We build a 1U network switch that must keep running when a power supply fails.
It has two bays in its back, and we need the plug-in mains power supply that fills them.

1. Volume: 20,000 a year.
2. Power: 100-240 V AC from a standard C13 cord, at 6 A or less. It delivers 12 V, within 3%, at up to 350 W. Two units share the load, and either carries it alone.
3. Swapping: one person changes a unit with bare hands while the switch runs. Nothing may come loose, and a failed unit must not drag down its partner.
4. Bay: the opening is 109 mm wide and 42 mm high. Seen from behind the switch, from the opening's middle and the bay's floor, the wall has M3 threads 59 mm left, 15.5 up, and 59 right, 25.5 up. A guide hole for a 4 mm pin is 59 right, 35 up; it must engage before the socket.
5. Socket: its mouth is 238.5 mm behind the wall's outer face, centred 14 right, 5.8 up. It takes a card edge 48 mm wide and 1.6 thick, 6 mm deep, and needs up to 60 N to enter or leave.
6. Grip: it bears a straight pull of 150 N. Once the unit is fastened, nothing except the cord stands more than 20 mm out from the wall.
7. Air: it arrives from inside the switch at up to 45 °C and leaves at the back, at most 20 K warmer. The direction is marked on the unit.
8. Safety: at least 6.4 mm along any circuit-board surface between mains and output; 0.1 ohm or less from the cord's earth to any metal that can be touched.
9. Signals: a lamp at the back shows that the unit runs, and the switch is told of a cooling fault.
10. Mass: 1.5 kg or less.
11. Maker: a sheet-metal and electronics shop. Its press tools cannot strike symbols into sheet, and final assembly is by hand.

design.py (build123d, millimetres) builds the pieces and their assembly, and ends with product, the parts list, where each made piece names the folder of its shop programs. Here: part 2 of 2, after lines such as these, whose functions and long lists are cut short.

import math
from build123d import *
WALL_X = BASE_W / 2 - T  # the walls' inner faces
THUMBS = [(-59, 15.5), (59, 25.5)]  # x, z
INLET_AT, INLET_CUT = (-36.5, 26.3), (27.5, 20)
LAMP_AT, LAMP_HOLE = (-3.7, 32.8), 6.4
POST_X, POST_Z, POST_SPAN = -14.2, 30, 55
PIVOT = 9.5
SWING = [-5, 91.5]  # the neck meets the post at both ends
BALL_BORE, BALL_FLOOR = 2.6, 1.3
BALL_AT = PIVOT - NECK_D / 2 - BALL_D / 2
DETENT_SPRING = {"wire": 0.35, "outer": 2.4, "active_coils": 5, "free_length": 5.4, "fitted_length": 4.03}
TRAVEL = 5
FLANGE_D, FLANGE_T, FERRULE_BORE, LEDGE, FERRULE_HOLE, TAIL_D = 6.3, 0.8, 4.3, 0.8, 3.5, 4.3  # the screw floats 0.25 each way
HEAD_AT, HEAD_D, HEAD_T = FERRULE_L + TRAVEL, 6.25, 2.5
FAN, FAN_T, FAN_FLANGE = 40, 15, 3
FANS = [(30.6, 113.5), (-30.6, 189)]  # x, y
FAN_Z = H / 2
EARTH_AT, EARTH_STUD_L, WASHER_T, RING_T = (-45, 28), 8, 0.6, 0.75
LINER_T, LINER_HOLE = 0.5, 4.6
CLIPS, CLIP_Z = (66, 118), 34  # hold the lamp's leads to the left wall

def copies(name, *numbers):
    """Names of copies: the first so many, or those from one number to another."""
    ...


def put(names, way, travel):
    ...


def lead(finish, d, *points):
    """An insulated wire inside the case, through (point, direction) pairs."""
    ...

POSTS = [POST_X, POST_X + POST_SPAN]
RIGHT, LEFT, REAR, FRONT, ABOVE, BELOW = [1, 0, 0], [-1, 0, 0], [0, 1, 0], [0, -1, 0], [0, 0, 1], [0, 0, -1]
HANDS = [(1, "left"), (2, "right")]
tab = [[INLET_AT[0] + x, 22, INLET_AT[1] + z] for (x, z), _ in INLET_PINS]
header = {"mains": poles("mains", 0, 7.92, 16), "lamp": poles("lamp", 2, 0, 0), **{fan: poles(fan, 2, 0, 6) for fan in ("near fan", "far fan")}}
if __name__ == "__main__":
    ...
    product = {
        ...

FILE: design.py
        "bodies": {
            "frame": ["Base-1"],
            "handle": ["Handle-1"],
            **{f"{hand} screw": [f"Thumb screw-{k}", f"Knob-{k}"] for k, hand in HANDS},
            **{f"{hand} ball": [f"Detent ball-{k}"] for k, hand in HANDS},
            "near rotor": ["Fan rotor-1"],
            "far rotor": ["Fan rotor-2"],
        },
        "joins": [
            # nuts, standoffs and stud are clinched: the sheet flows into their undercuts
            *[[name, "Base-1", "press"] for name in copies("Standoff", 6) + copies("Clinch nut", 5, 6) + ["Earth stud-1"]],
            *[[name, "Faceplate-1", "press"] for name in copies("Clinch nut", 4)],
            *[[name, "Rear grille-1", "press"] for name in copies("Clinch nut", 7, 10)],
            *[[f"Ferrule-{k}", "Faceplate-1", "stake"] for k in (1, 2)],
            *[[f"Pivot pin-{k}", f"Handle post-{k}", "stake"] for k in (1, 2)],
            *[[f"Thumb screw-{k}", f"Knob-{k}", "press"] for k in (1, 2)],  # on the head's knurl
            ["Guide pin-1", "Faceplate-1", "weld"],
            ["Inlet-1", "Faceplate-1", "snap"], ["Lamp holder-1", "Faceplate-1", "snap"],
            ["LED-1", "Lamp holder-1", "press"],  # its flange snaps into a groove of the clip
            *[[name, "Main board-1", "solder"] for name in ["Bridge rectifier-1", "Boost diode-1", *copies("Primary MOSFET", 3), *copies("Secondary MOSFET", 4),
                                                           "Filter choke-1", "Boost choke-1", "Bulk capacitor-1", "Transformer-1", "Card header-1", *copies("Thermistor", 2)]],
            ["Card header-1", "Control card-1", "solder"],
            *[[name, "Main board-1", "glue"] for name in ("Boost choke-1", "Bulk capacitor-1", "Transformer-1")],  # silicone takes their weight off the leads
            *[[name, "Liner-1", "glue"] for name in ["Foam strip-1", *copies("Wire clip", 2)]],
            ["Liner-1", "Base-1", "glue"], ["Roof liner-1", "Cover-1", "glue"], ["Airflow label-1", "Faceplate-1", "glue"],
            *[[f"{name} label-1", "Cover-1", "glue"] for name in ("Rating", "Serial", "Part", "Arrow")],
        ],
        "joints": [
            {"name": "handle", "type": "hinge", "on": "frame", "moves": "handle", "at": [POST_X, -PIVOT, POST_Z], "axis": LEFT, "range": SWING,
             "holds_by": ["Detent ball-1", "Handle-1"]},
            # the handle's neck moves each ball by about 0.6
            *[{"name": f"{hand} ball", "type": "slide", "on": "frame", "moves": f"{hand} ball", "at": [x, -BALL_AT, POST_Z], "axis": REAR, "range": [-0.05, 0.7]}
              for (_, hand), x in zip(HANDS, POSTS)],
            # free in its ferrule, a screw turns and slides at will; in the switch's M3 thread it advances 0.5 a turn
            *[{"name": f"{hand} screw", "type": "turn-slide", "on": "frame", "moves": f"{hand} screw", "at": [x, 0, z], "axis": REAR, "range": [0, TRAVEL]}
              for (_, hand), (x, z) in zip(HANDS, THUMBS)],
            *[{"name": f"{name} fan", "type": "hinge", "on": "frame", "moves": f"{name} rotor", "at": [x, y, FAN_Z], "axis": REAR} for name, (x, y) in zip(("near", "far"), FANS)],
        ],
        "stops": [
            *[{"joint": "handle", "at": at, "between": ["Handle-1", "Handle post-1"]} for at in SWING],
            *[{"joint": f"{hand} screw.slide", "at": at, "between": [f"{piece}-{k}", f"Ferrule-{k}"]} for k, hand in HANDS for at, piece in ((0, "Knob"), (TRAVEL, "Thumb screw"))],
        ],
        "followers": [{"joint": f"{hand} ball", "between": [f"Detent ball-{k}", "Handle-1"], "toward": -1} for k, hand in HANDS],
        "springs": [
            *[{"copy": f"Thumb spring-{k}", "from": ["frame", [x, -LEDGE, z]], "to": [f"{hand} screw", [x, -HEAD_AT, z]]} for (k, hand), (x, z) in zip(HANDS, THUMBS)],
            *[{"copy": f"Detent spring-{k}", "from": ["frame", [x, -BALL_FLOOR, POST_Z]], "to": [f"{hand} ball", [x, -BALL_FLOOR - DETENT_SPRING["fitted_length"], POST_Z]]}
              for (k, hand), x in zip(HANDS, POSTS)],
        ],
        "cables": [
            # soldered to the inlet's tabs and sleeved
            lead("brown plastic", 2.2, (tab[0], REAR), (header["mains"][0], BELOW)),
            lead("blue plastic", 2.2, (tab[1], REAR), ([INLET_AT[0] - 4, 40, 33], REAR), (header["mains"][1], BELOW)),
            lead("green and yellow plastic", 2.2, (tab[2], REAR), ([EARTH_AT[0] + 14, EARTH_AT[1] + 2, 14], BELOW), ([EARTH_AT[0] + 8, EARTH_AT[1], 3.3], LEFT)),
            # the lamp's leads cross the mains side in reinforced insulation, clipped to the left wall
            *[lead(colour, 1.4, ([LAMP_AT[0] + 1 - 2 * k, 9, LAMP_AT[1]], REAR), ([-25, 46, 37 - 1.5 * k], LEFT),
                   *[([LINER_T + 2 - WALL_X, y + end, CLIP_Z + 0.3 - 1.5 * k], REAR) for y in CLIPS for end in (-5, 5)],
                   ([-22, 132, 35 - 1.5 * k], RIGHT), ([-9 - 2 * k, 148, 28], REAR), (header["lamp"][1 - k], BELOW))
              for k, colour in enumerate(("red plastic", "black plastic"))],
            # supply, return and tacho of each fan stay behind the carrier
            *[wire for k, colour in enumerate(("red plastic", "black plastic", "yellow plastic")) for wire in (
                lead(colour, 1.2, ([FANS[0][0] - FAN / 2 - 0.8, FANS[0][1] + 3, 14 + 1.4 * k], REAR), ([18, 138, 20 + 1.4 * k], REAR), (header["near fan"][k], BELOW)),
                lead(colour, 1.2, ([FANS[1][0] - 18, FANS[1][1] + FAN_T / 2, 13 + 1.4 * k], REAR), ([FANS[1][0] - 8, 206, 18 + 1.4 * k], RIGHT), (header["far fan"][k], BELOW)))],
        ],
        "order": [
            {"put": ["Base-1"]},
            put(copies("Standoff", 6) + ["Earth stud-1"], BELOW, 10),
            put("Clinch nut-5", RIGHT, 5), put("Clinch nut-6", LEFT, 5),
            put("Liner-1", ABOVE, 45), put("Foam strip-1", ABOVE, 45),
            # the power devices go onto their sinks with thermal grease, which is no piece here
            {"group": "primary sink", "steps": [
                {"put": ["Primary heat sink-1"]},
                put(["Bridge rectifier-1", "Boost diode-1", *copies("Primary MOSFET", 3)], LEFT, 10),
                put(copies("Device screw", 5), LEFT, 12),
                put("Thermistor-1", RIGHT, 15), put("Thermistor screw-1", RIGHT, 18)]},
            {"group": "secondary sink", "steps": [
                {"put": ["Secondary heat sink-1"]},
                put(copies("Secondary MOSFET", 4), LEFT, 10),
                put(copies("Device screw", 6, 9), LEFT, 12),
                put("Thermistor-2", RIGHT, 15), put("Thermistor screw-2", RIGHT, 18)]},
            {"group": "card", "steps": [{"put": ["Control card-1"]}, put("Card header-1", LEFT, 8)]},
            {"group": "board", "steps": [
                {"put": ["Main board-1"]},
                put("@primary sink", ABOVE, 40),
                put("@secondary sink", ABOVE, 40),
                put(copies("Sink screw", 4), BELOW, 10),
                put("@card", ABOVE, 40),
                put("Filter choke-1, Boost choke-1, Bulk capacitor-1, Transformer-1", ABOVE, 40)]},
            put("@board", ABOVE, 45),
            put(copies("Board screw", 6), ABOVE, 45), put(copies("Wire clip", 2), RIGHT, 3),
            put("Toothed washer-1", ABOVE, 45), put("Earth lug-1", ABOVE, 45), put("Toothed washer-2", ABOVE, 45), put("Earth nut-1", ABOVE, 45),
            *[{"group": f"{hand} knob", "steps": [{"put": [f"Thumb screw-{k}"]}, put(f"Knob-{k}", FRONT, 15)]} for k, hand in HANDS],
            # the posts stand upright in a nest, a greased ball on each spring; the necks come straight down the bores onto the balls, then slide 1 under the bridges
            {"group": "grip", "steps": [
                {"put": copies("Handle post", 2)},
                put(copies("Detent spring", 2), FRONT, 15), put(copies("Detent ball", 2), FRONT, 15),
                {"put": ["Handle-1"], "path": [BELOW, [0, -10, 0]]},
                put("Pivot pin-1", LEFT, 9), put("Pivot pin-2", RIGHT, 9)]},
            {"group": "front", "steps": [
                {"put": ["Faceplate-1"]},
                put("Guide pin-1", REAR, 25),  # welded on before the faceplate is plated and painted
                put(copies("Clinch nut", 2), ABOVE, 5), put(copies("Clinch nut", 3, 4), BELOW, 5),
                put("@grip", FRONT, 10), put(copies("Post washer", 2), REAR, 25), put(copies("Post nut", 2), REAR, 25),
                put("Airflow label-1", FRONT, 20),
                put(copies("Ferrule", 2), FRONT, 10), put(copies("Thumb spring", 2), FRONT, 15),
                put("@left knob", FRONT, 30), put("@right knob", FRONT, 30),  # each knob's lip is then rolled in behind its ferrule's flange
                put("Inlet-1, Inlet pin-1, Inlet pin-2, Inlet earth pin-1", FRONT, 30),
                put("Lamp holder-1", FRONT, 10), put("LED-1", REAR, 25)]},
            put("@front", FRONT, 30),
            put(copies("Case screw", 3, 4), BELOW, 6),
            {"group": "fans", "steps": [
                {"put": ["Fan carrier-1"]},
                put("Fan frame-1, Fan rotor-1", REAR, 10), put("Fan frame-2, Fan rotor-2", REAR, 10),
                put(copies("Fan screw", 4), FRONT, 22), put(copies("Fan nut", 4), REAR, 6)]},
            put("@fans", ABOVE, 45), put("Carrier screw-1", RIGHT, 10), put("Carrier screw-2", LEFT, 10),

            {"group": "grille", "steps": [{"put": ["Rear grille-1"]}, put("Clinch nut-7, Clinch nut-9", RIGHT, 5), put("Clinch nut-8, Clinch nut-10", LEFT, 5)]},
            put("@grille", REAR, 30),
            put("Case screw-7", LEFT, 6), put("Case screw-8", RIGHT, 6),
            {"group": "lid", "steps": [{"put": ["Cover-1"]}, put("Roof liner-1", BELOW, 15)]},
            put("@lid", ABOVE, 15),
            put(copies("Case screw", 2), ABOVE, 6), put("Case screw-5, Long case screw-1", LEFT, 6), put("Case screw-6, Long case screw-2", RIGHT, 6),
            *[put(f"{name} label-1", ABOVE, 5) for name in ("Rating", "Serial", "Part", "Arrow")],
        ],
        "show": [
            {"move": {"handle": 90}, "seconds": 1.2},
            {"move": {f"{hand} screw.{way}": to for _, hand in HANDS for way, to in (("slide", TRAVEL), ("turn", 720))}, "seconds": 1.5},
            {"move": {"handle": 0}, "seconds": 1},
            {"light": True, "move": {"near fan": 2160, "far fan": 2160}, "seconds": 2.5, "steady": True},
        ],
        "spec": {
            "volts": 230, "watts": 350,
            "mates": [["Inlet-1", "C14"], ["Fan frame-1", "fan 40"], ["Thumb screw-1", "M3"]],
            "swap": {"pull": FRONT, "grip": "Handle-1", "release": "left screw", "tools": False, "undo": copies("Thumb screw", 2)},  # both screws release it
            "air": {"in": REAR, "watts": 46, "rise": 15},
            "loads": [{"on": "Handle-1", "newtons": 150, "way": FRONT}],
        },
    }
